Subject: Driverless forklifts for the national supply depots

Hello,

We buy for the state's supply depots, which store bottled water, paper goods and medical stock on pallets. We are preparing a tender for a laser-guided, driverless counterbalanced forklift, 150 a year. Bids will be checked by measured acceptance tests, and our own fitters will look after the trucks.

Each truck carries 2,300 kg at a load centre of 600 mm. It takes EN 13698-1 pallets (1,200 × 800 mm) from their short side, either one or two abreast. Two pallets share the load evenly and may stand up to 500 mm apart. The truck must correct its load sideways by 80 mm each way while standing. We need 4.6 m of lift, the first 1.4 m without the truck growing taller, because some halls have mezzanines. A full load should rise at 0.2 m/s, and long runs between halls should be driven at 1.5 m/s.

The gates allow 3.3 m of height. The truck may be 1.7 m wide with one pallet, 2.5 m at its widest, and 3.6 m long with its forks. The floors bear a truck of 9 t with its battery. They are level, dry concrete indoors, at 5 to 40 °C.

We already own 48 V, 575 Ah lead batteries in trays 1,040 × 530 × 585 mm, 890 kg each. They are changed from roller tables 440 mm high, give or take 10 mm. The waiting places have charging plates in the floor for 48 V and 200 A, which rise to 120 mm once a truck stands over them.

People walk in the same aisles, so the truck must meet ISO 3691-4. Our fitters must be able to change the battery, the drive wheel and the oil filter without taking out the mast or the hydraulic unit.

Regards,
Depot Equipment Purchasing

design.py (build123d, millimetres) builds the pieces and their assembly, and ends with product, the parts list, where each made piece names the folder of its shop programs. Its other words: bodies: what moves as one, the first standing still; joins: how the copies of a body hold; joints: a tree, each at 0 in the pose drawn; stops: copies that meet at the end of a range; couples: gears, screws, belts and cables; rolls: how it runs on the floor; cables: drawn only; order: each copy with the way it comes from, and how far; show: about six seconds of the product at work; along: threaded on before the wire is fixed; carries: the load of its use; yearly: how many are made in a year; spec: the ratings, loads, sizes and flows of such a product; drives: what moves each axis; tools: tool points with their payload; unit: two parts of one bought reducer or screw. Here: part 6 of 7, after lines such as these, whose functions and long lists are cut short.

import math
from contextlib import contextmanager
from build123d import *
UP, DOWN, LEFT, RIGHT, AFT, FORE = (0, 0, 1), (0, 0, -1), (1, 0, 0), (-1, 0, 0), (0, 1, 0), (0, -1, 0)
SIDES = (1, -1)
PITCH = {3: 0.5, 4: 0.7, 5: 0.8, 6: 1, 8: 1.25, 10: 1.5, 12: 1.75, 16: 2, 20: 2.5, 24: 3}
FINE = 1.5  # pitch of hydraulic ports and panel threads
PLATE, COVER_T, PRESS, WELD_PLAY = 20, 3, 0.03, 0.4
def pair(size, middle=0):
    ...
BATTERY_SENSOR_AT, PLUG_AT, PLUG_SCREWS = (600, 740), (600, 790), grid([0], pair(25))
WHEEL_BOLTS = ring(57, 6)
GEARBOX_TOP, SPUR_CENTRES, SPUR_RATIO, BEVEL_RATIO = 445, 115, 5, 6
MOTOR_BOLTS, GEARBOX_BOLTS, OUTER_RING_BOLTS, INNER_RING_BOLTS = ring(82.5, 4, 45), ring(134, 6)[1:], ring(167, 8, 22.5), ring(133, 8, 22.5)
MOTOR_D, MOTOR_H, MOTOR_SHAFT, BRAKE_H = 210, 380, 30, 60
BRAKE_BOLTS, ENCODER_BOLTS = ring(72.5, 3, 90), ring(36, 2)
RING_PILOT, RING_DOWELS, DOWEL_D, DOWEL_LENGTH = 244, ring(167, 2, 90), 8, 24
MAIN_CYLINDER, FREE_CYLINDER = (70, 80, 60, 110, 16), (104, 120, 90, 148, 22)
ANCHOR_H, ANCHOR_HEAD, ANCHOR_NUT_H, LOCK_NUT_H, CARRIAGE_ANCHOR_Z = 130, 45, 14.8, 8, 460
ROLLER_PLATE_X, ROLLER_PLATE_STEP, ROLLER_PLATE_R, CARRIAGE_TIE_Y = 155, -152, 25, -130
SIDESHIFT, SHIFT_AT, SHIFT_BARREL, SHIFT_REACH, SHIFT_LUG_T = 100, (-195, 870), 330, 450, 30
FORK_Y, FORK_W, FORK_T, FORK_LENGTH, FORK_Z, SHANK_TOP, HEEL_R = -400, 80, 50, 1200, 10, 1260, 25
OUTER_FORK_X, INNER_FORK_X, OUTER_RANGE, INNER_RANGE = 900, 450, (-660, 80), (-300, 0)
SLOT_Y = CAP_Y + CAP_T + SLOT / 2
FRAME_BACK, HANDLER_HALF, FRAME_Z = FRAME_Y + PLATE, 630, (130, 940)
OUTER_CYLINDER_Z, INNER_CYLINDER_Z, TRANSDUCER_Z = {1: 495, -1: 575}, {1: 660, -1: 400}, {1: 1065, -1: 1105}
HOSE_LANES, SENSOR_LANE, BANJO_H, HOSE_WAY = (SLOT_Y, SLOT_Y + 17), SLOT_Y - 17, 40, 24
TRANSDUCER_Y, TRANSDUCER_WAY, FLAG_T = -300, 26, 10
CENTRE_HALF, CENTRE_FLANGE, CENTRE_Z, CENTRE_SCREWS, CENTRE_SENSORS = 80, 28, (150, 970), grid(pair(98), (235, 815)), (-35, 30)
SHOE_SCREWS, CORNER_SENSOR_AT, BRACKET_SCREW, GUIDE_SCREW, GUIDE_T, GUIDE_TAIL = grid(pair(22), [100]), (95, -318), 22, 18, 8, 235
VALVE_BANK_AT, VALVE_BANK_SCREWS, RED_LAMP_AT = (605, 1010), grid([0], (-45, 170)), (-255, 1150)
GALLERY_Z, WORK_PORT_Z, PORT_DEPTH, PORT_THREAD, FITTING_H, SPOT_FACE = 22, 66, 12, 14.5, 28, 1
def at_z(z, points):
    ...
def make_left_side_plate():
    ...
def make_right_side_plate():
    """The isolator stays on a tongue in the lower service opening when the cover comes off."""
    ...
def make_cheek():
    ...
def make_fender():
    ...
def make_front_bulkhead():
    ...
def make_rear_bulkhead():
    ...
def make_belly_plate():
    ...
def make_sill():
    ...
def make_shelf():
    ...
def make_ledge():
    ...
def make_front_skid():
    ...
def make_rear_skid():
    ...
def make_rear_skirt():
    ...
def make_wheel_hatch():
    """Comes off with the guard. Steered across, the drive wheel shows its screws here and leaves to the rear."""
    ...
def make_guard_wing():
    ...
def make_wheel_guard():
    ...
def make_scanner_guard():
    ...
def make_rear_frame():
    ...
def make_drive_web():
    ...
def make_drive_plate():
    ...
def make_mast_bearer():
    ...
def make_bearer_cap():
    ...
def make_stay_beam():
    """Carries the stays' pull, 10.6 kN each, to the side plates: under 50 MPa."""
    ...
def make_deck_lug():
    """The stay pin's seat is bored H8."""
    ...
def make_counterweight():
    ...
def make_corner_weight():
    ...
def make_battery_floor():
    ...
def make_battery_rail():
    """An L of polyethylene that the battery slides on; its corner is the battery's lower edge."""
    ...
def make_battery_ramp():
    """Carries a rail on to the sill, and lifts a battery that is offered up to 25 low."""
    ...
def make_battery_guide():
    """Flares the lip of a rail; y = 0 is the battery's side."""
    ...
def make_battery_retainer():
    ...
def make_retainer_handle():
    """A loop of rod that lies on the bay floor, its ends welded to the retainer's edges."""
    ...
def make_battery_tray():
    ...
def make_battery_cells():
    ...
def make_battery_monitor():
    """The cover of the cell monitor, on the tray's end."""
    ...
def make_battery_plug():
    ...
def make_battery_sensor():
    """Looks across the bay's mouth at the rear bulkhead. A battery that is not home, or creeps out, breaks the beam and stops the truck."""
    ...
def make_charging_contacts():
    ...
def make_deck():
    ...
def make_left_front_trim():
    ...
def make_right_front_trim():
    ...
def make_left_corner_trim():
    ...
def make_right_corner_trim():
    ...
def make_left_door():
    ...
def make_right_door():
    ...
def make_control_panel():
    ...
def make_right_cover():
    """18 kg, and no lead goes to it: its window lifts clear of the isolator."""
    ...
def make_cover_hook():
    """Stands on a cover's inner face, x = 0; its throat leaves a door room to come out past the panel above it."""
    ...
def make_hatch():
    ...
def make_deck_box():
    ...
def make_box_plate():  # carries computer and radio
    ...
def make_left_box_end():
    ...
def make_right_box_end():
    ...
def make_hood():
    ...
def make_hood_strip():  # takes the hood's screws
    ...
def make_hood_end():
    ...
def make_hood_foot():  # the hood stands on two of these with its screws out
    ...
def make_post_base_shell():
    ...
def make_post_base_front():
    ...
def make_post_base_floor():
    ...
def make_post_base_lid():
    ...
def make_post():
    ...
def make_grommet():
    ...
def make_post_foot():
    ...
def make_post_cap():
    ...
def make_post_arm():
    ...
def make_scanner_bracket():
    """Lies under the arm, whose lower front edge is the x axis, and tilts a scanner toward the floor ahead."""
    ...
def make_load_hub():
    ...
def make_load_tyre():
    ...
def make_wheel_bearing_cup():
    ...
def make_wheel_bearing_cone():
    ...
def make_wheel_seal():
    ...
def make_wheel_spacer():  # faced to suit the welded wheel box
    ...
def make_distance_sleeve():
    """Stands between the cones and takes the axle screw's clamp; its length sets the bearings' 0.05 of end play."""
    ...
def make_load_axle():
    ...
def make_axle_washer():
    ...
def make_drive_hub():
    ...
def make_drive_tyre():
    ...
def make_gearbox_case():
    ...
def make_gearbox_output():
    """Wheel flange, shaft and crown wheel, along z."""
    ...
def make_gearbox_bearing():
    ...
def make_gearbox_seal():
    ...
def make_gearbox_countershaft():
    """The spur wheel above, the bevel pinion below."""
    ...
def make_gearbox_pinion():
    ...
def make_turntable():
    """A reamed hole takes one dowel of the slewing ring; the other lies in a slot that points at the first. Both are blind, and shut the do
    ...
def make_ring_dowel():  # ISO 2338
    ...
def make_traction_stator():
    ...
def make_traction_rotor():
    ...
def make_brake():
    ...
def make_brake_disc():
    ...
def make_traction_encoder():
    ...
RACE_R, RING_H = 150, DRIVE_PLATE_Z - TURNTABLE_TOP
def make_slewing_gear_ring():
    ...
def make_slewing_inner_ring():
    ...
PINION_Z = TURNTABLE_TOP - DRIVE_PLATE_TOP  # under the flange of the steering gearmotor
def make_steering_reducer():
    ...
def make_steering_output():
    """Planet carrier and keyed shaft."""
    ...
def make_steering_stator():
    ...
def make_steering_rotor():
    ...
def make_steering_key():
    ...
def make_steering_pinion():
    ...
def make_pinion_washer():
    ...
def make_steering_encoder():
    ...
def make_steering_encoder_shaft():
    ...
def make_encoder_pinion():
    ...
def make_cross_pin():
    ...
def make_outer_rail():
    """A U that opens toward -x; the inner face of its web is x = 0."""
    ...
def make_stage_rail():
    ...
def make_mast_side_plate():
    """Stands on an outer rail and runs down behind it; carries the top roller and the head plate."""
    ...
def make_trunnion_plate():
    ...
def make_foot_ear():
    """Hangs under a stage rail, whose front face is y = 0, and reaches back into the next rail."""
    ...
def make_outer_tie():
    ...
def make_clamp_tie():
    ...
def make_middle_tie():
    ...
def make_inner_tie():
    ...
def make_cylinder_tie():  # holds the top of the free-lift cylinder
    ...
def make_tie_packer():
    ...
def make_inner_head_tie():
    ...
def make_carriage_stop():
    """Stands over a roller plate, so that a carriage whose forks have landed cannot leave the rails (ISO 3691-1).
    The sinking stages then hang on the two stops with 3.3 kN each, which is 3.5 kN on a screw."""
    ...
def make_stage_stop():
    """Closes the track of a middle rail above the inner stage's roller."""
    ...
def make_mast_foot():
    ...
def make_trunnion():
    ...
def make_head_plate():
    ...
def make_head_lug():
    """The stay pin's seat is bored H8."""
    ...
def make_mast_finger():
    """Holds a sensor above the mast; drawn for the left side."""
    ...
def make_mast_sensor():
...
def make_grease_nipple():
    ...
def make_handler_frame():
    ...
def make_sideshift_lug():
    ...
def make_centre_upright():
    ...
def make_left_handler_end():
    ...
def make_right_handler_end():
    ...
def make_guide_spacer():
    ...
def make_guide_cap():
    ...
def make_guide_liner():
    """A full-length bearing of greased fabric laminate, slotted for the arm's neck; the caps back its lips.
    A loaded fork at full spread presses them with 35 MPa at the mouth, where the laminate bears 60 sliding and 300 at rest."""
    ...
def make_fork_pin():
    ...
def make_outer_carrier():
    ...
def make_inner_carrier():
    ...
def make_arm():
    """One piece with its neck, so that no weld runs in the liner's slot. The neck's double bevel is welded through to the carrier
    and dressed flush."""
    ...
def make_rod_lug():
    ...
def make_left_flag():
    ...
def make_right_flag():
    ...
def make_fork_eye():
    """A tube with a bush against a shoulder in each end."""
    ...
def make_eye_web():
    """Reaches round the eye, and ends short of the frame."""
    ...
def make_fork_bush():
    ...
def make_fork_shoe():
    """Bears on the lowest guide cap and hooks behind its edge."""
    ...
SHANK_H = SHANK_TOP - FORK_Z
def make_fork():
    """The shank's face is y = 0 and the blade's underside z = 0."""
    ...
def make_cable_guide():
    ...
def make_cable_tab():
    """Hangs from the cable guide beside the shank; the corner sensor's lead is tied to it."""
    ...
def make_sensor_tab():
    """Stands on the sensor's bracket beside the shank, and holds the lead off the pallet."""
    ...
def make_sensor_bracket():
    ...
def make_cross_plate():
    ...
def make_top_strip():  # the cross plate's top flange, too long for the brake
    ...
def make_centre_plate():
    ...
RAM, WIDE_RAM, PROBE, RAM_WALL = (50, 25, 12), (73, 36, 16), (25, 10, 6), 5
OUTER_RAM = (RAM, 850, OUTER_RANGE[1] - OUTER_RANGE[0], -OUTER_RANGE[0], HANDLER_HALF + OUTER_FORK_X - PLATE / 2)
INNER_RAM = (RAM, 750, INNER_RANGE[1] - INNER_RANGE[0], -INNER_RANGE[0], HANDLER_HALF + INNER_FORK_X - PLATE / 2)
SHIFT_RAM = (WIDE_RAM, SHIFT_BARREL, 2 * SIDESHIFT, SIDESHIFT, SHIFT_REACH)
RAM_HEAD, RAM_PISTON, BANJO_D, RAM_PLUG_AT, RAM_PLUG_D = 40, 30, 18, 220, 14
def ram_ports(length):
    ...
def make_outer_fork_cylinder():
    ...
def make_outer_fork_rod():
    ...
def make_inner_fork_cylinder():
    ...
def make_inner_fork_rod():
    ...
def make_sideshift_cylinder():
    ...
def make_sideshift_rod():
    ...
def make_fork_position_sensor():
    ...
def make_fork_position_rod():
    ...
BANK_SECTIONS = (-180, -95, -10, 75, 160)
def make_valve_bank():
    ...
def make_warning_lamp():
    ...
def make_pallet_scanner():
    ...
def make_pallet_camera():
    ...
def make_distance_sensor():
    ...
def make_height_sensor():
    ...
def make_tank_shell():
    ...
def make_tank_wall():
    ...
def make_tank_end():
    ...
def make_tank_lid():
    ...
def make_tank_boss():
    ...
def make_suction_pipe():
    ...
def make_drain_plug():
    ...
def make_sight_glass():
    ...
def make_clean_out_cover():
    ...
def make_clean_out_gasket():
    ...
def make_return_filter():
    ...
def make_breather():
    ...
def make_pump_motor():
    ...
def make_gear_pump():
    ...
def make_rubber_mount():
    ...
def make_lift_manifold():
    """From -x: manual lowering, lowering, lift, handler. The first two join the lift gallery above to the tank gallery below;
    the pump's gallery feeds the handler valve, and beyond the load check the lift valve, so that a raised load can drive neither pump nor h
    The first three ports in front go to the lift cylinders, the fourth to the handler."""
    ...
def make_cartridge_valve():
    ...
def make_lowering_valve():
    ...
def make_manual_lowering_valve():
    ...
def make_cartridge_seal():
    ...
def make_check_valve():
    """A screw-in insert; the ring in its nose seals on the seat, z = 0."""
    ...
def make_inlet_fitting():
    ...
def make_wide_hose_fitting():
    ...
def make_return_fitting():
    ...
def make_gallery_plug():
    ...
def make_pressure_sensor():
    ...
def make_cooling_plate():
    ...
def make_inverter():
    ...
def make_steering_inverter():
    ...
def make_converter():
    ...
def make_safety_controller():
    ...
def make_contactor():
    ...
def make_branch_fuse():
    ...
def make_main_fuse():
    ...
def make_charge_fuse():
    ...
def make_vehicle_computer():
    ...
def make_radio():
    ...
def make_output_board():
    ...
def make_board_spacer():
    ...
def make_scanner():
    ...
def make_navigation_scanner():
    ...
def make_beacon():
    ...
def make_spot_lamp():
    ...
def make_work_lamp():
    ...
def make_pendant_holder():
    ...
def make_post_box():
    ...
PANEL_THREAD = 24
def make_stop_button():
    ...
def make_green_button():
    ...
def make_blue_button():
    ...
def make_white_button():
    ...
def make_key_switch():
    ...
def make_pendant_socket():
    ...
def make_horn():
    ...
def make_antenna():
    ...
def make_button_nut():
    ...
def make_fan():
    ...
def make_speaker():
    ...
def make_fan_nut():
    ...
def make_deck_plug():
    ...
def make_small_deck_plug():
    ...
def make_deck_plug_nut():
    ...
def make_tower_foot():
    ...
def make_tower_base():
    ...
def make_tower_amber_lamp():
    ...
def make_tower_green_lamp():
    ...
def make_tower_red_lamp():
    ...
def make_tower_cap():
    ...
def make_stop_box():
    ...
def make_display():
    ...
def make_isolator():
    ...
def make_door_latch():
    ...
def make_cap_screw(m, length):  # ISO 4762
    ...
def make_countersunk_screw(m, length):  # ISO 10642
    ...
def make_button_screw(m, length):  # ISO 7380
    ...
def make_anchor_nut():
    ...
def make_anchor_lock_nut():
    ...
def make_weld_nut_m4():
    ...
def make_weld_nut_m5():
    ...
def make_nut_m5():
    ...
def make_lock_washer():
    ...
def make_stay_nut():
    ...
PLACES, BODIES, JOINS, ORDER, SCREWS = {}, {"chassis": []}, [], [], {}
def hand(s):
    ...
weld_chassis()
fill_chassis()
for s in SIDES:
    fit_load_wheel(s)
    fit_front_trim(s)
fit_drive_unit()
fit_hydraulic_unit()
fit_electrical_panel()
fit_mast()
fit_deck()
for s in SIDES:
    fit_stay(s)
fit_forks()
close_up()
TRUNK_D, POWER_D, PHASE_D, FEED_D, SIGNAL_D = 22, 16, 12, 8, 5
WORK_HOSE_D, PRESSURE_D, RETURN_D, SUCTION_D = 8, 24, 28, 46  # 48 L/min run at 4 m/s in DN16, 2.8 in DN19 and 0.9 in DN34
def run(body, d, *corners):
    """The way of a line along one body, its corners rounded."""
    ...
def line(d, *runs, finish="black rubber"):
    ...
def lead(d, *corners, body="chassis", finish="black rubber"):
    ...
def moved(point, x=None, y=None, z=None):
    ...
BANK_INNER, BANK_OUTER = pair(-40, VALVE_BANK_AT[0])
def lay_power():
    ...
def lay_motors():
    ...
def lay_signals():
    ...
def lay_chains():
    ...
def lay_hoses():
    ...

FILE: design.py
def lay_handler():
    def on_handler(d, *corners):
        lead(d, *corners, body="handler")

    rams = sorted(((heights[s], s, ram[1]) for heights, ram in ((OUTER_CYLINDER_Z, OUTER_RAM), (INNER_CYLINDER_Z, INNER_RAM)) for s in SIDES), reverse=True)
    for k, ((z, s, length), section) in enumerate(zip(rams, BANK_SECTIONS)):
        near, far = sorted((s * (along - HANDLER_HALF) + BANJO_D / 2 for along in ram_ports(length)), reverse=True)
        lane, height, level = BANK_OUTER + 36 + 12 * k, VALVE_BANK_AT[1] + section, z + BANJO_H
        for y, hole, end in ((FRAME_BACK + 26, HOSE_LANES[1], [(far + 110, HOSE_LANES[1], level), (far + 30, SLOT_Y, level), (far, SLOT_Y, level)]), (FRAME_BACK + 52, SLOT_Y, [(near, SLOT_Y, level)])):
            on_handler(WORK_HOSE_D, (BANK_OUTER, y, height), (lane, y, height), (lane, y, level), (lane, hole, level), *end)
    for along, z, crest in zip(ram_ports(SHIFT_BARREL), (1030, 1000), (1200, 1120)):  # each arches, with slack for the sideshift
        port = (along - ROLLER_PLATE_X + BANJO_D / 2, SHIFT_AT[0], SHIFT_AT[1] + BANJO_H + 9)
        line(WORK_HOSE_D, run("carriage", WORK_HOSE_D, port, moved(port, x=port[0] + 20, y=port[1] - 2)), [["carriage", [310, FRAME_BACK + 22, crest], LEFT]],
             run("handler", WORK_HOSE_D, (BANK_INNER - 30, FRAME_BACK + 26, z), (BANK_INNER, FRAME_BACK + 26, z)))
    node = lambda z: (BANK_INNER, FRAME_BACK + 12, z)
    for s, x in zip(SIDES, (150, 450)):
        on_handler(SIGNAL_D, node(TRANSDUCER_Z[s]), moved(node(TRANSDUCER_Z[s]), x=x), (x, TRANSDUCER_Y + PROBE[0] / 2, TRANSDUCER_Z[s]))
    for k, (s, z) in enumerate(INNER_CYLINDER_Z.items()):
        plug, lane = (s * (RAM_PLUG_AT - HANDLER_HALF), SLOT_Y - RAM_PLUG_D / 2, z + BANJO_H), BANK_OUTER + 90 + 8 * k
        socket = (BANK_OUTER, FRAME_BACK + 70, VALVE_BANK_AT[1] + BANK_SECTIONS[k] + 30)
        on_handler(SIGNAL_D, socket, moved(socket, x=lane), moved(socket, x=lane, z=plug[2]), (lane, SENSOR_LANE, plug[2]), moved(plug, x=plug[0] + 30, y=SENSOR_LANE), plug)
    plug = (RAM_PLUG_AT - ROLLER_PLATE_X, SHIFT_AT[0], SHIFT_AT[1] + WIDE_RAM[0] / 2 + 22)
    line(SIGNAL_D, run("carriage", SIGNAL_D, plug, moved(plug, z=1060), moved(plug, x=plug[0] + 60, z=1060)), run("handler", SIGNAL_D, (BANK_INNER - 30, plug[1], 1060), (BANK_INNER, plug[1], 1060)))
    for x, way, y in zip(CENTRE_SENSORS, (65, 72), (19, 12)):  # over the frame's edge, under the forks' eyes
        socket = (BANK_INNER, FRAME_BACK + y, FRAME_Z[1] + 6)
        on_handler(SIGNAL_D, socket, moved(socket, x=way), moved(socket, x=way, y=FORK_Y + 30), (x, FORK_Y + 30, 300), (x, FORK_Y + 30, 195))
    lamp = (-HANDLER_HALF - PLATE - 45, RED_LAMP_AT[0] + 30, RED_LAMP_AT[1])
    on_handler(SIGNAL_D, node(lamp[2]), moved(node(lamp[2]), x=-600), moved(lamp, x=-650, y=lamp[1] + 30), moved(lamp, y=lamp[1] + 30), lamp)
    for s, z in zip(SIDES, (1205, 1190)):
        sensor, beside, guide = (s * (OUTER_FORK_X + CORNER_SENSOR_AT[0]), CORNER_SENSOR_AT[1] - 28, 60), s * (OUTER_FORK_X + FORK_W / 2 + 11), (FORK_Y + 86, SHANK_TOP + GUIDE_T + 3)
        line(SIGNAL_D, run(f"{hand(s)} outer fork", SIGNAL_D, sensor, moved(sensor, y=FORK_Y + 12), (beside, FORK_Y + 12, 120), (beside, FORK_Y + 34, guide[1]), (beside, *guide), (s * (OUTER_FORK_X - GUIDE_TAIL + 5), *guide)),
             run("handler", SIGNAL_D, (s * 370, *guide), (s * 320, *guide), (s * 320, FRAME_BACK + 12, guide[1]),  # a loop of slack for the fork's travel
                 (s * 370, FRAME_BACK + 12, guide[1]), (s * 370, FRAME_BACK + 12, z), node(z)))


# Rails
#   48 V, 575 Ah battery: 640 A plug, the 500 A main fuse right beside it, 630 A isolator and 600 A contactor, all on 150 mm2.
#     Short 70 mm2 links go on to the traction and pump inverters (450 A each at the peak; 172 A and 343 A rated), which share
#     a limit of 500 A from the battery over the bus: the truck drives slowly while it lifts a full load.
#     10 mm2, each behind a 63 A fuse, to the steering inverter (39 A, 70 A at the peak) and, ahead of the contactor, to the converter.
#     The charging contacts, on 70 mm2 behind a 200 A fuse, are dead until their own contactor closes. Neither pole touches the chassis.
#   24 V, 25 A from the converter to the safety controller, which fuses and feeds all else by multi-core leads with keyed plugs.
# Drives
#   traction motor: traction inverter, 3 x 35 mm2; its encoder: that inverter; its brake, 2.3 A: safety controller
#   pump motor: pump inverter, 3 x 70 mm2, which rated lifts all shift warm by 35 K; its encoder: that inverter
#   steering motor: steering inverter, 3 x 10 mm2; the absolute encoder: that inverter
# Safety controller
#   inputs: four stop buttons, key switch, push buttons, pendant socket, seven scanners, battery, height and mast sensors,
#     and the lift's pressure sensor, by which an overload stops the pump and shuts the lift valve. It also finds slack chains, as the pressure then falls.
#   outputs, which a stop button cuts: contactor coil, safe torque off of the three inverters, brake, and the supply of the valves
#   output: the charging contactor's coil, only while the truck stands at a station
#   24 V and bus: output boards, display, vehicle computer (on to radio and antennas), navigation scanner, post box, valve bank
# Each output board feeds its outputs 5 to 8 through a relay contact of the safety controller, and measures their current; every output has a fuse.
#   Board 1, 4 A: two fans and the speaker; behind the contact, which a stop button opens, the manifold's three solenoids.
#   Board 2, 3 A: two work lamps, horn, the towers' amber, green and red, two spot lamps.
# Valve bank's bus node, 8 A by the lead over the mast: its ten coils, the position sensors of four forks and sideshift,
#   pallet and corner sensors, warning lamp.
lay_chains()
lay_hoses()
lay_power()
lay_motors()
lay_signals()
lay_handler()


def copies(piece, shape):
    return [place * shape for place in PLACES[piece]]


if __name__ == "__main__":
    assembly = Compound(children=[
        *copies("Belly plate", make_belly_plate()),  # Belly plate
        *copies("Front bulkhead", make_front_bulkhead()),  # Front bulkhead
        *copies("Sill", make_sill()),  # Sill
        *copies("Rear bulkhead", make_rear_bulkhead()),  # Rear bulkhead
        *copies("Ledge", make_ledge()),  # Ledge
        *copies("Shelf", make_shelf()),  # Shelf
        *copies("Drive web", make_drive_web()),  # Drive web
        *copies("Drive plate", make_drive_plate()),  # Drive plate
        *copies("Stay beam", make_stay_beam()),  # Stay beam
        *copies("Mast bearer", make_mast_bearer()),  # Mast bearer
        *copies("Cheek", make_cheek()),  # Cheek
        *copies("Fender", make_fender()),  # Fender
        *copies("Left side plate", make_left_side_plate()),  # Left side plate
        *copies("Deck lug", make_deck_lug()),  # Deck lug
        *copies("Front skid", make_front_skid()),  # Front skid
        *copies("Rear skid", make_rear_skid()),  # Rear skid
        *copies("Scanner guard", make_scanner_guard()),  # Scanner guard
        *copies("Right side plate", make_right_side_plate()),  # Right side plate
        *copies("Rear skirt", make_rear_skirt()),  # Rear skirt
        *copies("Rear frame", make_rear_frame()),  # Rear frame
        *copies("Scanner", make_scanner()),  # Scanner
        *copies("Height sensor", make_height_sensor()),  # Height sensor
        *copies("Distance sensor", make_distance_sensor()),  # Distance sensor
        *copies("Charging contacts", make_charging_contacts()),  # Charging contacts
        *copies("Counterweight", make_counterweight()),  # Counterweight
        *copies("Battery floor", make_battery_floor()),  # Battery floor
        *copies("Battery guide", make_battery_guide()),  # Battery guide
        *copies("Corner weight", make_corner_weight()),  # Corner weight
        *copies("Axle washer", make_axle_washer()),  # Axle washer
        *copies("Battery rail", make_battery_rail()),  # Battery rail
        *copies("Battery ramp", make_battery_ramp()),  # Battery ramp
        *copies("Battery retainer", make_battery_retainer()),  # Battery retainer
        *copies("Retainer handle", make_retainer_handle()),  # Retainer handle
        *copies("Battery sensor", make_battery_sensor()),  # Battery sensor
        *copies("Battery plug", make_battery_plug()),  # Battery plug
        *copies("Main fuse", make_main_fuse()),  # Main fuse
        *copies("Load hub", make_load_hub()),  # Load hub
        *copies("Load tyre", make_load_tyre()),  # Load tyre
        *copies("Wheel bearing cup", make_wheel_bearing_cup()),  # Wheel bearing cup
        *copies("Wheel bearing cone", make_wheel_bearing_cone()),  # Wheel bearing cone
        *copies("Wheel seal", make_wheel_seal()),  # Wheel seal
        *copies("Wheel spacer", make_wheel_spacer()),  # Wheel spacer
        *copies("Distance sleeve", make_distance_sleeve()),  # Distance sleeve
        *copies("Load axle", make_load_axle()),  # Load axle
        *copies("Left front trim", make_left_front_trim()),  # Left front trim
        *copies("Right front trim", make_right_front_trim()),  # Right front trim
        *copies("Stop box", make_stop_box()),  # Stop box
        *copies("Stop button", make_stop_button()),  # Stop button
        *copies("Gearbox case", make_gearbox_case()),  # Gearbox case
        *copies("Gearbox output", make_gearbox_output()),  # Gearbox output
        *copies("Gearbox seal", make_gearbox_seal()),  # Gearbox seal
        *copies("Gearbox bearing", make_gearbox_bearing()),  # Gearbox bearing
        *copies("Gearbox countershaft", make_gearbox_countershaft()),  # Gearbox countershaft
        *copies("Gearbox pinion", make_gearbox_pinion()),  # Gearbox pinion
        *copies("Turntable", make_turntable()),  # Turntable
        *copies("Traction stator", make_traction_stator()),  # Traction stator
        *copies("Traction rotor", make_traction_rotor()),  # Traction rotor
        *copies("Ring dowel", make_ring_dowel()),  # Ring dowel
        *copies("Slewing gear ring", make_slewing_gear_ring()),  # Slewing gear ring
        *copies("Slewing inner ring", make_slewing_inner_ring()),  # Slewing inner ring
        *copies("Brake", make_brake()),  # Brake
        *copies("Brake disc", make_brake_disc()),  # Brake disc
        *copies("Traction encoder", make_traction_encoder()),  # Traction encoder
        *copies("Drive hub", make_drive_hub()),  # Drive hub
        *copies("Drive tyre", make_drive_tyre()),  # Drive tyre
        *copies("Steering reducer", make_steering_reducer()),  # Steering reducer
        *copies("Steering output", make_steering_output()),  # Steering output
        *copies("Steering stator", make_steering_stator()),  # Steering stator
        *copies("Steering rotor", make_steering_rotor()),  # Steering rotor
        *copies("Steering key", make_steering_key()),  # Steering key
        *copies("Steering pinion", make_steering_pinion()),  # Steering pinion
        *copies("Pinion washer", make_pinion_washer()),  # Pinion washer
        *copies("Steering encoder", make_steering_encoder()),  # Steering encoder
        *copies("Steering encoder shaft", make_steering_encoder_shaft()),  # Steering encoder shaft
        *copies("Encoder pinion", make_encoder_pinion()),  # Encoder pinion
        *copies("Cross pin", make_cross_pin()),  # Cross pin
        *copies("Wheel hatch", make_wheel_hatch()),  # Wheel hatch
        *copies("Guard wing", make_guard_wing()),  # Guard wing
        *copies("Wheel guard", make_wheel_guard()),  # Wheel guard
        *copies("Tank shell", make_tank_shell()),  # Tank shell
        *copies("Tank end", make_tank_end()),  # Tank end
        *copies("Tank wall", make_tank_wall()),  # Tank wall
        *copies("Suction pipe", make_suction_pipe()),  # Suction pipe
        *copies("Tank boss", make_tank_boss()),  # Tank boss
        *copies("Tank lid", make_tank_lid()),  # Tank lid
        *copies("Drain plug", make_drain_plug()),  # Drain plug
        *copies("Sight glass", make_sight_glass()),  # Sight glass
        *copies("Clean-out gasket", make_clean_out_gasket()),  # Clean-out gasket
        *copies("Clean-out cover", make_clean_out_cover()),  # Clean-out cover
        *copies("Return filter", make_return_filter()),  # Return filter
        *copies("Breather", make_breather()),  # Breather
        *copies("Rubber mount", make_rubber_mount()),  # Rubber mount
        *copies("Pump motor", make_pump_motor()),  # Pump motor
        *copies("Gear pump", make_gear_pump()),  # Gear pump
        *copies("Lift manifold", make_lift_manifold()),  # Lift manifold
        *copies("Check valve", make_check_valve()),  # Check valve
        *copies("Inlet fitting", make_inlet_fitting()),  # Inlet fitting
        *copies("Return fitting", make_return_fitting()),  # Return fitting
        *copies("Pressure sensor", make_pressure_sensor()),  # Pressure sensor
        *copies("Gallery plug", make_gallery_plug()),  # Gallery plug
        *copies("Hose fitting", make_hose_fitting()),  # Hose fitting
        *copies("Wide hose fitting", make_wide_hose_fitting()),  # Wide hose fitting
        *copies("Manual lowering valve", make_manual_lowering_valve()),  # Manual lowering valve
        *copies("Cartridge seal", make_cartridge_seal()),  # Cartridge seal
        *copies("Lowering valve", make_lowering_valve()),  # Lowering valve
        *copies("Cartridge valve", make_cartridge_valve()),  # Cartridge valve
        *copies("Cooling plate", make_cooling_plate()),  # Cooling plate
        *copies("Inverter", make_inverter()),  # Inverter
        *copies("Steering inverter", make_steering_inverter()),  # Steering inverter
        *copies("Charge fuse", make_charge_fuse()),  # Charge fuse
        *copies("Contactor", make_contactor()),  # Contactor

        *copies("Branch fuse", make_branch_fuse()),  # Branch fuse
        *copies("Converter", make_converter()),  # Converter
        *copies("Safety controller", make_safety_controller()),  # Safety controller
        *copies("Board spacer", make_board_spacer()),  # Board spacer
        *copies("Output board", make_output_board()),  # Output board
        *copies("Mast foot", make_mast_foot()),  # Mast foot
        *copies("Outer rail", make_outer_rail()),  # Outer rail
        *copies("Mast side plate", make_mast_side_plate()),  # Mast side plate
        *copies("Trunnion plate", make_trunnion_plate()),  # Trunnion plate
        *copies("Trunnion", make_trunnion()),  # Trunnion
        *copies("Outer tie", make_outer_tie()),  # Outer tie
        *copies("Clamp tie", make_clamp_tie()),  # Clamp tie
        *copies("Anchor bar", make_anchor_bar()),  # Anchor bar
        *copies("Main anchor bar", make_main_anchor_bar()),  # Main anchor bar
        *copies("Chain anchor", make_chain_anchor()),  # Chain anchor
        *copies("Anchor nut", make_anchor_nut()),  # Anchor nut
        *copies("Anchor lock nut", make_anchor_lock_nut()),  # Anchor lock nut
        *copies("Middle tie", make_middle_tie()),  # Middle tie
        *copies("Stage rail", make_stage_rail()),  # Stage rail
        *copies("Foot ear", make_foot_ear()),  # Foot ear
        *copies("Crosshead gusset", make_crosshead_gusset()),  # Crosshead gusset
        *copies("Stage stop", make_stage_stop()),  # Stage stop
        *copies("Crosshead", make_crosshead()),  # Crosshead
        *copies("Mast roller", make_mast_roller()),  # Mast roller
        *copies("Inner foot", make_inner_foot()),  # Inner foot
        *copies("Tie packer", make_tie_packer()),  # Tie packer
        *copies("Inner tie", make_inner_tie()),  # Inner tie
        *copies("Cylinder tie", make_cylinder_tie()),  # Cylinder tie
        *copies("Inner head tie", make_inner_head_tie()),  # Inner head tie
        *copies("Carriage stop", make_carriage_stop()),  # Carriage stop
        *copies("Carriage plate", make_carriage_plate()),  # Carriage plate
        *copies("Left roller plate", make_left_roller_plate()),  # Left roller plate
        *copies("Right roller plate", make_right_roller_plate()),  # Right roller plate
        *copies("Carriage anchor bar", make_carriage_anchor_bar()),  # Carriage anchor bar
        *copies("Carriage tie", make_carriage_tie()),  # Carriage tie
        *copies("Height target", make_height_target()),  # Height target
        *copies("Carriage liner", make_carriage_liner()),  # Carriage liner
        *copies("Sideshift cylinder", make_sideshift_cylinder()),  # Sideshift cylinder
        *copies("Sideshift rod", make_sideshift_rod()),  # Sideshift rod
        *copies("Handler frame", make_handler_frame()),  # Handler frame
        *copies("Centre upright", make_centre_upright()),  # Centre upright
        *copies("Sideshift lug", make_sideshift_lug()),  # Sideshift lug
        *copies("Valve bank", make_valve_bank()),  # Valve bank
        *copies("Guide spacer", make_guide_spacer()),  # Guide spacer
        *copies("Guide liner", make_guide_liner()),  # Guide liner
        *copies("Outer fork cylinder", make_outer_fork_cylinder()),  # Outer fork cylinder
        *copies("Outer fork rod", make_outer_fork_rod()),  # Outer fork rod
        *copies("Inner fork cylinder", make_inner_fork_cylinder()),  # Inner fork cylinder
        *copies("Inner fork rod", make_inner_fork_rod()),  # Inner fork rod
        *copies("Fork position sensor", make_fork_position_sensor()),  # Fork position sensor
        *copies("Fork position rod", make_fork_position_rod()),  # Fork position rod
        *copies("Guide cap", make_guide_cap()),  # Guide cap
        *copies("Inner carrier", make_inner_carrier()),  # Inner carrier
        *copies("Eye web", make_eye_web()),  # Eye web
        *copies("Fork eye", make_fork_eye()),  # Fork eye
        *copies("Rod lug", make_rod_lug()),  # Rod lug
        *copies("Fork bush", make_fork_bush()),  # Fork bush
        *copies("Fork shoe", make_fork_shoe()),  # Fork shoe
        *copies("Fork pin", make_fork_pin()),  # Fork pin
        *copies("Left handler end", make_left_handler_end()),  # Left handler end
        *copies("End washer", make_end_washer()),  # End washer
        *copies("Right handler end", make_right_handler_end()),  # Right handler end
        *copies("Warning lamp", make_warning_lamp()),  # Warning lamp
        *copies("Outer carrier", make_outer_carrier()),  # Outer carrier
        *copies("Left flag", make_left_flag()),  # Left flag
        *copies("Arm", make_arm()),  # Arm
        *copies("Right flag", make_right_flag()),  # Right flag
        *copies("Top strip", make_top_strip()),  # Top strip
        *copies("Nut M5", make_nut_m5()),  # Nut M5
        *copies("Cross plate", make_cross_plate()),  # Cross plate
        *copies("Centre plate", make_centre_plate()),  # Centre plate
        *copies("Pallet scanner", make_pallet_scanner()),  # Pallet scanner
        *copies("Pallet camera", make_pallet_camera()),  # Pallet camera
        *copies("Hook", make_hook()),  # Hook
        *copies("Grease nipple", make_grease_nipple()),  # Grease nipple
        *copies("Lock washer", make_lock_washer()),  # Lock washer
        *copies("Free-lift base", make_free_lift_base()),  # Free-lift base
        *copies("Free-lift barrel", make_free_lift_barrel()),  # Free-lift barrel
        *copies("Free-lift collar", make_free_lift_collar()),  # Free-lift collar
        *copies("Barrel lug", make_barrel_lug()),  # Barrel lug
        *copies("Free-lift piston", make_free_lift_piston()),  # Free-lift piston
        *copies("Stop tube", make_stop_tube()),  # Stop tube
        *copies("Free-lift rod", make_free_lift_rod()),  # Free-lift rod
        *copies("Free-lift guide ring", make_free_lift_guide_ring()),  # Free-lift guide ring
        *copies("Free-lift gland", make_free_lift_gland()),  # Free-lift gland
        *copies("Free-lift gland seal", make_free_lift_gland_seal()),  # Free-lift gland seal
        *copies("Free-lift rod seal", make_free_lift_rod_seal()),  # Free-lift rod seal
        *copies("Free-lift wiper", make_free_lift_wiper()),  # Free-lift wiper
        *copies("Bleed plug", make_bleed_plug()),  # Bleed plug
        *copies("Free-lift burst valve", make_free_lift_burst_valve()),  # Free-lift burst valve
        *copies("Rod cap", make_rod_cap()),  # Rod cap
        *copies("Sheave block", make_sheave_block()),  # Sheave block
        *copies("Sheave shaft", make_sheave_shaft()),  # Sheave shaft
        *copies("Chain sheave", make_chain_sheave()),  # Chain sheave
        *copies("Sheave bearing inner ring", make_sheave_bearing_inner_ring()),  # Sheave bearing inner ring
        *copies("Sheave bearing outer ring", make_sheave_bearing_outer_ring()),  # Sheave bearing outer ring
        *copies("Sheave sleeve", make_sheave_sleeve()),  # Sheave sleeve
        *copies("Hose sheave", make_hose_sheave()),  # Hose sheave
        *copies("Chain guard", make_chain_guard()),  # Chain guard
        *copies("Main chain sheave", make_main_chain_sheave()),  # Main chain sheave
        *copies("Main hose sheave", make_main_hose_sheave()),  # Main hose sheave
        *copies("Main base", make_main_base()),  # Main base
        *copies("Main barrel", make_main_barrel()),  # Main barrel
        *copies("Main collar", make_main_collar()),  # Main collar
        *copies("Main piston", make_main_piston()),  # Main piston
        *copies("Main rod", make_main_rod()),  # Main rod
        *copies("Main guide ring", make_main_guide_ring()),  # Main guide ring
        *copies("Main gland", make_main_gland()),  # Main gland
        *copies("Main gland seal", make_main_gland_seal()),  # Main gland seal
        *copies("Main rod seal", make_main_rod_seal()),  # Main rod seal
        *copies("Main wiper", make_main_wiper()),  # Main wiper
        *copies("Burst valve", make_burst_valve()),  # Burst valve
        *copies("Cylinder clamp", make_cylinder_clamp()),  # Cylinder clamp
        *copies("Head plate", make_head_plate()),  # Head plate
        *copies("Head lug", make_head_lug()),  # Head lug
        *copies("Mast finger", make_mast_finger()),  # Mast finger
        *copies("Mast sensor", make_mast_sensor()),  # Mast sensor
        *copies("Bearer cap", make_bearer_cap()),  # Bearer cap
        *copies("Work lamp", make_work_lamp()),  # Work lamp
        *copies("Deck", make_deck()),  # Deck
        *copies("Deck plug", make_deck_plug()),  # Deck plug
        *copies("Deck plug nut", make_deck_plug_nut()),  # Deck plug nut
        *copies("Small deck plug", make_small_deck_plug()),  # Small deck plug
        *copies("Button nut", make_button_nut()),  # Button nut
        *copies("Deck box", make_deck_box()),  # Deck box
        *copies("Box plate", make_box_plate()),  # Box plate
        *copies("Left box end", make_left_box_end()),  # Left box end
        *copies("Right box end", make_right_box_end()),  # Right box end
        *copies("Tower foot", make_tower_foot()),  # Tower foot
        *copies("Tower base", make_tower_base()),  # Tower base
        *copies("Tower amber lamp", make_tower_amber_lamp()),  # Tower amber lamp
        *copies("Tower green lamp", make_tower_green_lamp()),  # Tower green lamp
        *copies("Tower red lamp", make_tower_red_lamp()),  # Tower red lamp
        *copies("Tower cap", make_tower_cap()),  # Tower cap
        *copies("Vehicle computer", make_vehicle_computer()),  # Vehicle computer
        *copies("Radio", make_radio()),  # Radio
        *copies("Hood", make_hood()),  # Hood
        *copies("Hood strip", make_hood_strip()),  # Hood strip
        *copies("Hood end", make_hood_end()),  # Hood end
        *copies("Hood foot", make_hood_foot()),  # Hood foot
        *copies("Horn", make_horn()),  # Horn
        *copies("Antenna", make_antenna()),  # Antenna
        *copies("Post base floor", make_post_base_floor()),  # Post base floor
        *copies("Post base shell", make_post_base_shell()),  # Post base shell
        *copies("Post base front", make_post_base_front()),  # Post base front
        *copies("Weld nut M5", make_weld_nut_m5()),  # Weld nut M5
        *copies("Post base lid", make_post_base_lid()),  # Post base lid
        *copies("Post box", make_post_box()),  # Post box
        *copies("Pendant holder", make_pendant_holder()),  # Pendant holder
        *copies("Post foot", make_post_foot()),  # Post foot
        *copies("Post", make_post()),  # Post
        *copies("Post cap", make_post_cap()),  # Post cap
        *copies("Post arm", make_post_arm()),  # Post arm
        *copies("Grommet", make_grommet()),  # Grommet
        *copies("Navigation scanner", make_navigation_scanner()),  # Navigation scanner
        *copies("Beacon", make_beacon()),  # Beacon
        *copies("Scanner bracket", make_scanner_bracket()),  # Scanner bracket
        *copies("Spot lamp", make_spot_lamp()),  # Spot lamp
        *copies("Stay tube", make_stay_tube()),  # Stay tube
        *copies("Stay plug", make_stay_plug()),  # Stay plug
        *copies("Stay eye", make_stay_eye()),  # Stay eye
        *copies("Stay nut", make_stay_nut()),  # Stay nut
        *copies("Stay pin", make_stay_pin()),  # Stay pin
        *copies("Fork", make_fork()),  # Fork
        *copies("Cable guide", make_cable_guide()),  # Cable guide
        *copies("Cable tab", make_cable_tab()),  # Cable tab
        *copies("Sensor bracket", make_sensor_bracket()),  # Sensor bracket
        *copies("Sensor tab", make_sensor_tab()),  # Sensor tab
        *copies("Battery tray", make_battery_tray()),  # Battery tray
        *copies("Battery cells", make_battery_cells()),  # Battery cells
        *copies("Battery monitor", make_battery_monitor()),  # Battery monitor
        *copies("Left corner trim", make_left_corner_trim()),  # Left corner trim
        *copies("Fan", make_fan()),  # Fan
        *copies("Fan nut", make_fan_nut()),  # Fan nut
        *copies("Left door", make_left_door()),  # Left door
        *copies("Cover hook", make_cover_hook()),  # Cover hook
        *copies("Door latch", make_door_latch()),  # Door latch
        *copies("Right corner trim", make_right_corner_trim()),  # Right corner trim
        *copies("Right door", make_right_door()),  # Right door
        *copies("Speaker", make_speaker()),  # Speaker
        *copies("Pendant socket", make_pendant_socket()),  # Pendant socket
        *copies("Control panel", make_control_panel()),  # Control panel
        *copies("Weld nut M4", make_weld_nut_m4()),  # Weld nut M4
        *copies("White button", make_white_button()),  # White button
        *copies("Green button", make_green_button()),  # Green button
        *copies("Blue button", make_blue_button()),  # Blue button
        *copies("Key switch", make_key_switch()),  # Key switch
        *copies("Display", make_display()),  # Display
        *copies("Right cover", make_right_cover()),  # Right cover
        *copies("Isolator", make_isolator()),  # Isolator
        *copies("Hatch", make_hatch()),  # Hatch
        *copies("Button screw M4x10", make_button_screw(4, 10)),  # Button screw M4x10
        *copies("Button screw M4x12", make_button_screw(4, 12)),  # Button screw M4x12
        *copies("Button screw M5x12", make_button_screw(5, 12)),  # Button screw M5x12
        *copies("Button screw M5x16", make_button_screw(5, 16)),  # Button screw M5x16
        *copies("Button screw M6x12", make_button_screw(6, 12)),  # Button screw M6x12
        *copies("Countersunk screw M4x30", make_countersunk_screw(4, 30)),  # Countersunk screw M4x30
        *copies("Countersunk screw M5x16", make_countersunk_screw(5, 16)),  # Countersunk screw M5x16
        *copies("Countersunk screw M5x30", make_countersunk_screw(5, 30)),  # Countersunk screw M5x30
        *copies("Countersunk screw M8x25", make_countersunk_screw(8, 25)),  # Countersunk screw M8x25
        *copies("Countersunk screw M8x35", make_countersunk_screw(8, 35)),  # Countersunk screw M8x35
        *copies("Countersunk screw M8x40", make_countersunk_screw(8, 40)),  # Countersunk screw M8x40
        *copies("Countersunk screw M10x35", make_countersunk_screw(10, 35)),  # Countersunk screw M10x35
        *copies("Countersunk screw M12x30", make_countersunk_screw(12, 30)),  # Countersunk screw M12x30
        *copies("Countersunk screw M12x40", make_countersunk_screw(12, 40)),  # Countersunk screw M12x40
        *copies("Countersunk screw M12x60", make_countersunk_screw(12, 60)),  # Countersunk screw M12x60
        *copies("Countersunk screw M12x65", make_countersunk_screw(12, 65)),  # Countersunk screw M12x65
        *copies("Countersunk screw M12x90", make_countersunk_screw(12, 90)),  # Countersunk screw M12x90
        *copies("Screw M3x6", make_cap_screw(3, 6)),  # Screw M3x6
        *copies("Screw M4x12", make_cap_screw(4, 12)),  # Screw M4x12
        *copies("Screw M4x25", make_cap_screw(4, 25)),  # Screw M4x25
        *copies("Screw M4x30", make_cap_screw(4, 30)),  # Screw M4x30
        *copies("Screw M5x12", make_cap_screw(5, 12)),  # Screw M5x12
        *copies("Screw M5x16", make_cap_screw(5, 16)),  # Screw M5x16
        *copies("Screw M5x30", make_cap_screw(5, 30)),  # Screw M5x30
        *copies("Screw M6x12", make_cap_screw(6, 12)),  # Screw M6x12
        *copies("Screw M6x16", make_cap_screw(6, 16)),  # Screw M6x16
        *copies("Screw M6x20", make_cap_screw(6, 20)),  # Screw M6x20
        *copies("Screw M6x30", make_cap_screw(6, 30)),  # Screw M6x30
        *copies("Screw M8x12", make_cap_screw(8, 12)),  # Screw M8x12
        *copies("Screw M8x20", make_cap_screw(8, 20)),  # Screw M8x20
        *copies("Screw M8x25", make_cap_screw(8, 25)),  # Screw M8x25
        *copies("Screw M8x50", make_cap_screw(8, 50)),  # Screw M8x50
        *copies("Screw M8x75", make_cap_screw(8, 75)),  # Screw M8x75
        *copies("Screw M8x100", make_cap_screw(8, 100)),  # Screw M8x100
        *copies("Screw M10x20", make_cap_screw(10, 20)),  # Screw M10x20
        *copies("Screw M10x25", make_cap_screw(10, 25)),  # Screw M10x25
        *copies("Screw M10x30", make_cap_screw(10, 30)),  # Screw M10x30
        *copies("Screw M10x35", make_cap_screw(10, 35)),  # Screw M10x35
        *copies("Screw M10x40", make_cap_screw(10, 40)),  # Screw M10x40
        *copies("Screw M10x50", make_cap_screw(10, 50)),  # Screw M10x50
        *copies("Screw M10x60", make_cap_screw(10, 60)),  # Screw M10x60
        *copies("Screw M12x40", make_cap_screw(12, 40)),  # Screw M12x40
        *copies("Screw M12x60", make_cap_screw(12, 60)),  # Screw M12x60
        *copies("Screw M12x120", make_cap_screw(12, 120)),  # Screw M12x120
        *copies("Screw M12x180", make_cap_screw(12, 180)),  # Screw M12x180
        *copies("Screw M12x280", make_cap_screw(12, 280)),  # Screw M12x280
        *copies("Screw M16x40", make_cap_screw(16, 40)),  # Screw M16x40
        *copies("Screw M16x50", make_cap_screw(16, 50)),  # Screw M16x50
        *copies("Screw M16x80", make_cap_screw(16, 80)),  # Screw M16x80
        *copies("Screw M16x100", make_cap_screw(16, 100)),  # Screw M16x100
        *copies("Screw M16x280", make_cap_screw(16, 280)),  # Screw M16x280
        *copies("Screw M20x55", make_cap_screw(20, 55)),  # Screw M20x55
    ])

# ---------------------------------------------------------------- The product

S235, S355, DC01, C45, CRMO = "mild steel S235", "structural steel S355", "steel DC01", "steel C45", "alloy steel 42CrMo4"
SHAFT, STAINLESS, IRON, BRONZE, ALUMINIUM = "hardened shaft steel", "stainless steel 304", "cast iron", "phosphor bronze", "aluminium 6061-T6"
HDPE, POM, LAMINATE, FR4 = "HDPE", "acetal (POM)", "phenolic laminate", "FR4"
LIGHT_GREY, WHITE, DARK, BLACK, TEAL, ZINC = "#d2d1d6 paint", "white paint", "#34322f paint", "#1e1d1f paint", "#58a8b8 plastic", "zinc steel"
BATTERY = "traction battery 48 V 575 Ah, 24 lead cells 5 PzS 575 in a steel tray"
GEARBOX = "wheel gearbox 30:1, spur and bevel reducer, 1300 Nm running, 2600 Nm braking, 4000 kg wheel load"
TRACTION_MOTOR = "traction motor 48 V AC 7 kW, 22 Nm at 3000 rpm"
BRAKE = "spring-applied brake 24 V 55 W, 80 Nm"
SLEWING_RING = "sealed four-point slewing ring bearing, module 4, 94 teeth, with centring spigot and dowel holes"
STEERING_MOTOR = "steering motor 48 V AC 1.5 kW, 4.8 Nm, with planetary reducer 50:1"
STEERING_ENCODER = "absolute encoder 24 V, multi-turn, CAN, on a bearing block, its shaft cross-drilled"
SIGNAL_TOWER = "signal tower 24 V 4 W a colour, amber, green and red"


def made(folder, material, finish):
    return {"folder": folder, "material": material, "finish": finish}


def bought(name, finish=None, **facts):
    return {"bought": name, **({"finish": finish} if finish else {}), **facts}


def tapped(points, way, m, depth, pitch=None, male=False):
    return [{"male": male, "d": m, "pitch": pitch or PITCH[m], "from": list(p), "to": list(Vector(p) + Vector(way) * depth)} for p in points]


def studded(points, way, m, length, pitch=None):
    return tapped(points, way, m, length, pitch, male=True)


def panel_thread(d):
    return studded([(0, 0, 0)], DOWN, d, PANEL_THREAD, FINE)


def port_thread(m):
    return studded([(0, 0, 0)], DOWN, m, PORT_DEPTH, FINE)


def stud_fitting(name, m, grams):
    return bought(f"{name} M{m} x 1.5, ISO 9974-2 with its NBR sealing ring, 250 bar", "zinc steel", grams=grams, material="steel", threads=port_thread(m))


def joint(name, kind, on, moves, at, axis, **more):
    return {"name": name, "type": kind, "on": on, "moves": moves, "at": at, "axis": axis, **more}


def fork_name(s, kind):
    return f"{hand(s)} {kind} fork"


FORK_DRIVES = [(s, kind, k + 1) for kind in ("outer", "inner") for k, s in enumerate(SIDES)]
PAYLOAD, LOAD_CENTRE = 2300, 600

product = {
    "name": "Laser-guided counterbalanced forklift with a single-double pallet handler",
    "yearly": 150,
    "pieces": {
        "Left side plate": made("left_side_plate", S355, LIGHT_GREY),
        "Right side plate": made("right_side_plate", S355, LIGHT_GREY),
        "Cheek": made("cheek", S355, LIGHT_GREY),
        "Fender": made("fender", S235, LIGHT_GREY),
        "Front bulkhead": made("front_bulkhead", S355, LIGHT_GREY),
        "Rear bulkhead": made("rear_bulkhead", S355, LIGHT_GREY),
        "Belly plate": made("belly_plate", S355, LIGHT_GREY),
        "Sill": made("sill", S355, LIGHT_GREY),
        "Shelf": made("shelf", S235, LIGHT_GREY),
        "Ledge": made("ledge", S235, LIGHT_GREY),
        "Front skid": made("front_skid", S235, LIGHT_GREY),
        "Rear skid": made("rear_skid", S235, LIGHT_GREY),
        "Rear skirt": made("rear_skirt", S235, LIGHT_GREY),
        "Wheel guard": made("wheel_guard", S235, LIGHT_GREY),
        "Wheel hatch": made("wheel_hatch", S235, LIGHT_GREY),
        "Guard wing": made("guard_wing", S235, LIGHT_GREY),
        "Scanner guard": made("scanner_guard", S235, LIGHT_GREY),
        "Rear frame": made("rear_frame", S235, DARK),
        "Drive web": made("drive_web", S355, LIGHT_GREY),
        "Drive plate": made("drive_plate", S355, LIGHT_GREY),
        "Mast bearer": made("mast_bearer", S355, LIGHT_GREY),
        "Bearer cap": made("bearer_cap", S355, BLACK),
        "Stay beam": made("stay_beam", S355, LIGHT_GREY),
        "Deck lug": made("deck_lug", S355, LIGHT_GREY),
        "Counterweight": made("counterweight", S235, DARK),
        "Corner weight": made("corner_weight", S235, DARK),
        "Battery floor": made("battery_floor", S235, LIGHT_GREY),
        "Battery rail": made("battery_rail", HDPE, "black plastic"),
        "Battery ramp": made("battery_ramp", HDPE, "black plastic"),
        "Battery guide": made("battery_guide", S235, LIGHT_GREY),
        "Battery retainer": made("battery_retainer", S235, ZINC),
        "Retainer handle": made("retainer_handle", S235, ZINC),
        "Battery tray": bought(BATTERY, "grey paint", grams=110000, material="steel"),
        "Battery cells": bought(BATTERY, "black plastic", grams=780000, material="lead"),
        "Battery monitor": bought(BATTERY, "#c8d0e0 paint", grams=2000, material="steel"),
        "Battery plug": bought("battery connector DIN 640 A, plug and socket", "white plastic", grams=2200, material="PA6", threads=tapped(at_z(0, PLUG_SCREWS), UP, 6, 16)),
        "Battery sensor": bought("photoelectric sensor 24 V, 1 m, taught to its background", "#d8c880 plastic", grams=80, material="PA6"),
        "Charging contacts": bought("charging collector 48 V 200 A, two poles", "copper", grams=5000, material="copper"),
        "Deck": made("deck", S235, LIGHT_GREY),
        "Left front trim": made("left_front_trim", DC01, DARK),
        "Right front trim": made("right_front_trim", DC01, DARK),
        "Left corner trim": made("left_corner_trim", DC01, DARK),
        "Right corner trim": made("right_corner_trim", DC01, DARK),
        "Left door": made("left_door", DC01, DARK),
        "Right door": made("right_door", DC01, DARK),
        "Control panel": made("control_panel", DC01, DARK),
        "Right cover": made("right_cover", DC01, LIGHT_GREY),
        "Cover hook": made("cover_hook", S235, DARK),
        "Hatch": made("hatch", DC01, LIGHT_GREY),
        "Deck box": made("deck_box", DC01, LIGHT_GREY),
        "Box plate": made("box_plate", S235, LIGHT_GREY),
        "Left box end": made("left_box_end", DC01, LIGHT_GREY),
        "Right box end": made("right_box_end", DC01, LIGHT_GREY),
        "Hood": made("hood", DC01, DARK),
        "Hood strip": made("hood_strip", S235, DARK),
        "Hood end": made("hood_end", DC01, DARK),
        "Hood foot": made("hood_foot", S235, DARK),
        "Post base shell": made("post_base_shell", DC01, DARK),
        "Post base front": made("post_base_front", DC01, DARK),
        "Post base floor": made("post_base_floor", S235, DARK),
        "Post base lid": made("post_base_lid", DC01, DARK),
        "Post": made("post", S235, LIGHT_GREY),
        "Grommet": bought("cable grommet for a 22 hole in 4 mm, rubber EPDM", "black rubber", grams=3, material="rubber EPDM"),
        "Post foot": made("post_foot", S235, LIGHT_GREY),
        "Post cap": made("post_cap", S235, LIGHT_GREY),
        "Post arm": made("post_arm", S235, WHITE),
        "Scanner bracket": made("scanner_bracket", DC01, WHITE),
        "Load hub": made("load_hub", IRON, DARK),
        "Load tyre": bought("press-on tyre 330 x 150, NDI polyurethane on a steel band, 4450 kg at 6 km/h", "#8a5a20 plastic", grams=11800, material="polyurethane"),
        "Wheel bearing cup": bought("tapered roller bearing 32012, 60 x 95 x 23", "steel", grams=200, material="steel"),
        "Wheel bearing cone": bought("tapered roller bearing 32012, 60 x 95 x 23", "steel", grams=390, material="steel"),
        "Wheel seal": bought("shaft seal 70 x 95 x 10, rubber NBR", "black rubber", grams=60, material="rubber NBR"),
        "Wheel spacer": made("wheel_spacer", C45, "steel"),
        "Distance sleeve": made("distance_sleeve", C45, "steel"),
        "Load axle": made("load_axle", CRMO, ZINC),
        "Axle washer": made("axle_washer", S235, ZINC),
        "Drive hub": made("drive_hub", IRON, DARK),
        "Drive tyre": bought("press-on tyre 400 x 150, polyurethane on a steel band", "#8a5a20 plastic", grams=17000, material="polyurethane"),
        "Gearbox case": bought(GEARBOX, "grey paint", grams=57000, material="cast iron", threads=tapped(at_z(GEARBOX_TOP, GEARBOX_BOLTS), DOWN, 10, 24)),
        "Gearbox output": bought(GEARBOX, "steel", grams=12000, material="steel", threads=tapped(at_z(0, WHEEL_BOLTS), UP, 12, 20)),
        "Gearbox bearing": bought(GEARBOX, "steel", grams=1300, material="steel"),
        "Gearbox seal": bought(GEARBOX, "black rubber", grams=70, material="rubber NBR"),
        "Gearbox countershaft": bought(GEARBOX, "steel", grams=5500, material="steel"),
        "Gearbox pinion": bought(GEARBOX, "steel", grams=110, material="steel"),
        "Turntable": made("turntable", S355, BLACK),
        "Ring dowel": bought(f"ISO2338 {DOWEL_D}x{DOWEL_LENGTH}"),
        "Traction stator": bought(TRACTION_MOTOR, "aluminium", grams=38000, material="aluminium", threads=tapped(at_z(0, MOTOR_BOLTS), UP, 10, 22) + tapped(at_z(MOTOR_H, BRAKE_BOLTS), DOWN, 8, 20)),
        "Traction rotor": bought(TRACTION_MOTOR, "steel", grams=22000, material="steel"),
        "Brake": bought(BRAKE, "black paint", grams=7200, material="steel", threads=tapped(at_z(BRAKE_H, ENCODER_BOLTS), DOWN, 4, 10)),
        "Brake disc": bought(BRAKE, "grey paint", grams=500, material="steel"),
        "Traction encoder": bought("incremental encoder 24 V, 1024 lines, hollow shaft 14", "blue paint", grams=300, material="aluminium"),
        "Slewing gear ring": bought(SLEWING_RING, "steel", grams=11500, material="steel"),
        "Slewing inner ring": bought(SLEWING_RING, "steel", grams=9500, material="steel", threads=tapped(at_z(RING_H, INNER_RING_BOLTS), DOWN, 10, 26)),
        "Steering reducer": bought(STEERING_MOTOR, "steel", grams=6000, material="steel"),
        "Steering output": bought(STEERING_MOTOR, "steel", grams=2800, material="steel", threads=tapped([(0, 0, PINION_Z + 0.5)], UP, 10, 24)),
        "Steering stator": bought(STEERING_MOTOR, "black paint", grams=7600, material="aluminium"),
        "Steering rotor": bought(STEERING_MOTOR, "steel", grams=3700, material="steel"),
        "Steering key": bought("parallel key DIN 6885 B 8 x 7 x 36", "steel", grams=16, material="steel"),
        "Steering pinion": made("steering_pinion", CRMO, "steel"),
        "Pinion washer": bought("shaft end washer 10.5 x 36 x 4", "zinc steel", grams=28, material="steel"),
        "Steering encoder": bought(STEERING_ENCODER, "aluminium", grams=1400, material="aluminium"),
        "Steering encoder shaft": bought(STEERING_ENCODER, "steel", grams=150, material="steel"),
        "Encoder pinion": made("encoder_pinion", POM, "white plastic"),
        "Cross pin": bought("spring pin ISO 8752 4 x 36", "blackened steel", grams=2, material="spring steel"),
        "Outer rail": bought("hot-rolled, straightened mast profile U 160 x 55, track 123.8, S450J2, cut to 2505", BLACK, grams=73700, material="steel"),
        "Stage rail": bought("hot-rolled, straightened mast profile I 160 x 90, track 123.8, S450J2, cut to 2480", BLACK, grams=111800, material="steel"),
        "Mast side plate": made("mast_side_plate", S355, BLACK),
        "Trunnion plate": made("trunnion_plate", S355, BLACK),
        "Foot ear": made("foot_ear", S355, BLACK),
        "Outer tie": made("outer_tie", S355, BLACK),
        "Clamp tie": made("clamp_tie", S355, BLACK),
        "Middle tie": made("middle_tie", S355, BLACK),
        "Inner tie": made("inner_tie", S355, BLACK),
        "Cylinder tie": made("cylinder_tie", S355, BLACK),
        "Tie packer": made("tie_packer", S355, BLACK),
        "Inner head tie": made("inner_head_tie", S355, BLACK),
        "Carriage stop": made("carriage_stop", S355, BLACK),
        "Stage stop": made("stage_stop", S355, BLACK),
        "Mast foot": made("mast_foot", S355, BLACK),
        "Trunnion": made("trunnion", S355, BLACK),
        "Head plate": made("head_plate", S355, BLACK),
        "Head lug": made("head_lug", S355, BLACK),
        "Mast finger": made("mast_finger", S235, BLACK),
        "Mast sensor": bought("photoelectric sensor 24 V, overhead clearance", TEAL, grams=60, material="ABS"),
        "Crosshead": made("crosshead", S355, BLACK),
        "Crosshead gusset": made("crosshead_gusset", S355, BLACK),
        "Inner foot": made("inner_foot", S355, BLACK),
        "Anchor bar": made("anchor_bar", S355, BLACK),
        "Main anchor bar": made("main_anchor_bar", S355, BLACK),
        "Mast roller": bought("combined roller bearing 123 x 39 with a 60 weld-in stub, C0 180 kN, its side roller set by an eccentric", "blackened steel", grams=3400, material="steel"),
        "Stay tube": made("stay_tube", S355, ZINC),
        "Stay plug": made("stay_plug", S355, ZINC),
        "Stay eye": bought("rod end, 30 bore, M24 shank", "dark grey paint", grams=1200, material="steel", threads=studded([(0, 0, 48)], UP, 24, 68)),
        "Stay pin": made("stay_pin", C45, ZINC),
        "Main barrel": made("main_barrel", S355, BLACK),
        "Main base": made("main_base", S355, BLACK),
        "Main collar": made("main_collar", S355, BLACK),
        "Main gland": made("main_gland", IRON, "steel"),
        "Main piston": made("main_piston", IRON, "steel"),
        "Main rod": made("main_rod", SHAFT, "chrome"),
        "Main guide ring": bought("split guide band 70 x 25 x 2.5, fabric and phenolic resin", "brown plastic", grams=16, material="phenolic laminate"),
        "Main rod seal": bought("rod seal 60 x 70 x 8, 250 bar, rubber NBR", "black rubber", grams=10, material="rubber NBR"),
        "Main gland seal": bought("O-ring 66 x 3, rubber NBR 90", "black rubber", grams=2, material="rubber NBR"),
        "Main wiper": bought("rod wiper 60 x 70 x 7, rubber NBR in a steel case", "black rubber", grams=20, material="rubber NBR"),
        "Free-lift barrel": made("free_lift_barrel", S355, BLACK),
        "Free-lift base": made("free_lift_base", S355, BLACK),
        "Free-lift collar": made("free_lift_collar", S355, BLACK),
        "Free-lift gland": made("free_lift_gland", IRON, "steel"),
        "Free-lift piston": made("free_lift_piston", S355, "steel"),
        "Stop tube": made("stop_tube", S355, "steel"),
        "Free-lift rod": made("free_lift_rod", SHAFT, "chrome"),
        "Free-lift guide ring": bought("split guide band 104 x 25 x 2.5, fabric and phenolic resin", "brown plastic", grams=24, material="phenolic laminate"),
        "Free-lift rod seal": bought("rod seal 90 x 100 x 8, 250 bar, rubber NBR", "black rubber", grams=15, material="rubber NBR"),
        "Free-lift gland seal": bought("O-ring 100 x 3, rubber NBR 90", "black rubber", grams=3, material="rubber NBR"),
        "Free-lift wiper": bought("rod wiper 90 x 100 x 7, rubber NBR in a steel case", "black rubber", grams=30, material="rubber NBR"),
        "Rod cap": made("rod_cap", S355, ZINC),
        "Cylinder clamp": made("cylinder_clamp", S355, BLACK),
        "Barrel lug": made("barrel_lug", S355, BLACK),
        "Hose fitting": stud_fitting("hose stud fitting", 16, 50),
        "Burst valve": stud_fitting("hose burst valve, shuts at 40 L/min, in a stud fitting", MAIN_CYLINDER[-1], 60),
        "Free-lift burst valve": stud_fitting("hose burst valve, shuts at 70 L/min, in a stud fitting", FREE_CYLINDER[-1], 90),
        "Bleed plug": bought("taper plug DIN 906 M12 x 1.5, with thread sealant", "zinc steel", grams=7, material="steel", threads=studded([(0, 0, 0)], DOWN, 12, 10, FINE)),
        "Sheave block": made("sheave_block", S355, BLACK),
        "Sheave shaft": made("sheave_shaft", CRMO, "steel"),
        "Chain sheave": made("chain_sheave", C45, "blackened steel"),
        "Main chain sheave": made("main_chain_sheave", C45, "blackened steel"),
        "Chain guard": made("chain_guard", DC01, DARK),
        "Sheave bearing inner ring": bought("sealed roller bearing SL04 5008, 40 x 68 x 38", "steel", grams=280, material="steel"),
        "Sheave bearing outer ring": bought("sealed roller bearing SL04 5008, 40 x 68 x 38", "steel", grams=250, material="steel"),
        "Hose sheave": made("hose_sheave", POM, "black plastic"),
        "Main hose sheave": made("main_hose_sheave", POM, "black plastic"),
        "Sheave sleeve": made("sheave_sleeve", C45, "steel"),
        "End washer": made("end_washer", S235, ZINC),
        "Chain anchor": bought("leaf chain anchor BL644, M16 x 130", "zinc steel", grams=370, material="steel", threads=studded([(0, 0, 0)], DOWN, 16, ANCHOR_H)),
        "Carriage plate": made("carriage_plate", S355, BLACK),
        "Carriage liner": made("carriage_liner", BRONZE, "bronze"),
        "Left roller plate": made("left_roller_plate", S355, BLACK),
        "Right roller plate": made("right_roller_plate", S355, BLACK),
        "Carriage tie": made("carriage_tie", S355, BLACK),
        "Height target": made("height_target", S235, WHITE),
        "Carriage anchor bar": made("carriage_anchor_bar", S355, BLACK),
        "Hook": made("hook", C45, BLACK),

        "Grease nipple": bought("grease nipple DIN 71412 C M8, 90 degrees", "zinc steel", grams=9, material="steel", threads=studded([(0, 0, 0)], DOWN, 8, 6)),
        "Handler frame": made("handler_frame", S355, BLACK),
        "Sideshift lug": made("sideshift_lug", S355, BLACK),
        "Centre upright": made("centre_upright", S355, BLACK),
        "Left handler end": made("left_handler_end", S355, BLACK),
        "Right handler end": made("right_handler_end", S355, BLACK),
        "Guide spacer": made("guide_spacer", S355, BLACK),
        "Guide cap": made("guide_cap", S355, BLACK),
        "Guide liner": made("guide_liner", LAMINATE, "black plastic"),
        "Fork pin": made("fork_pin", SHAFT, "chrome"),
        "Outer carrier": made("outer_carrier", S355, BLACK),
        "Inner carrier": made("inner_carrier", S355, BLACK),
        "Arm": made("arm", S355, "blackened steel"),
        "Rod lug": made("rod_lug", S355, BLACK),
        "Left flag": made("left_flag", S235, BLACK),
        "Right flag": made("right_flag", S235, BLACK),
        "Fork eye": made("fork_eye", S355, BLACK),
        "Eye web": made("eye_web", S355, BLACK),
        "Fork bush": bought("self-lubricating bronze bush 40 x 46 x 50, graphite plugged", "bronze", grams=170, material="bronze"),
        "Fork shoe": made("fork_shoe", BRONZE, "bronze"),
        "Fork": bought("fork arm ISO 2330, 80 x 50 x 1200, bolt-on, shank 1250, proof tested for 1150 kg at 600", BLACK, grams=69000, material="steel", threads=tapped([(x, FORK_T - 18, SHANK_H) for x in pair(GUIDE_SCREW)], DOWN, 6, 14)),
        "Cable guide": made("cable_guide", S355, ZINC),
        "Cable tab": made("cable_tab", S235, ZINC),
        "Sensor bracket": made("sensor_bracket", S235, ZINC),
        "Sensor tab": made("sensor_tab", S235, ZINC),
        "Cross plate": made("cross_plate", STAINLESS, "stainless steel"),
        "Top strip": made("top_strip", STAINLESS, "stainless steel"),
        "Centre plate": made("centre_plate", DC01, BLACK),
        "Outer fork cylinder": bought("hydraulic cylinder 40/25 x 740, double acting, 200 bar", "black paint", grams=6000, material="steel", threads=tapped([(0, 0, 0)], UP, 12, 24)),
        "Outer fork rod": bought("hydraulic cylinder 40/25 x 740, double acting, 200 bar", "chrome", grams=3400, material="steel", threads=tapped([(0, 0, OUTER_RAM[-1])], DOWN, 12, 24)),
        "Inner fork cylinder": bought("hydraulic cylinder 40/25 x 300 with position sensor, long body, double acting, 200 bar", "black paint", grams=5500, material="steel", threads=tapped([(0, 0, 0)], UP, 12, 24)),
        "Inner fork rod": bought("hydraulic cylinder 40/25 x 300 with position sensor, long body, double acting, 200 bar", "chrome", grams=1700, material="steel", threads=tapped([(0, 0, INNER_RAM[-1])], DOWN, 12, 24)),
        "Sideshift cylinder": bought("hydraulic cylinder 63/36 x 200 with position sensor, double acting, 200 bar", "black paint", grams=5200, material="steel", threads=tapped([(0, 0, 0)], UP, 16, 32)),
        "Sideshift rod": bought("hydraulic cylinder 63/36 x 200 with position sensor, double acting, 200 bar", "chrome", grams=2700, material="steel", threads=tapped([(0, 0, SHIFT_RAM[-1])], DOWN, 16, 32)),
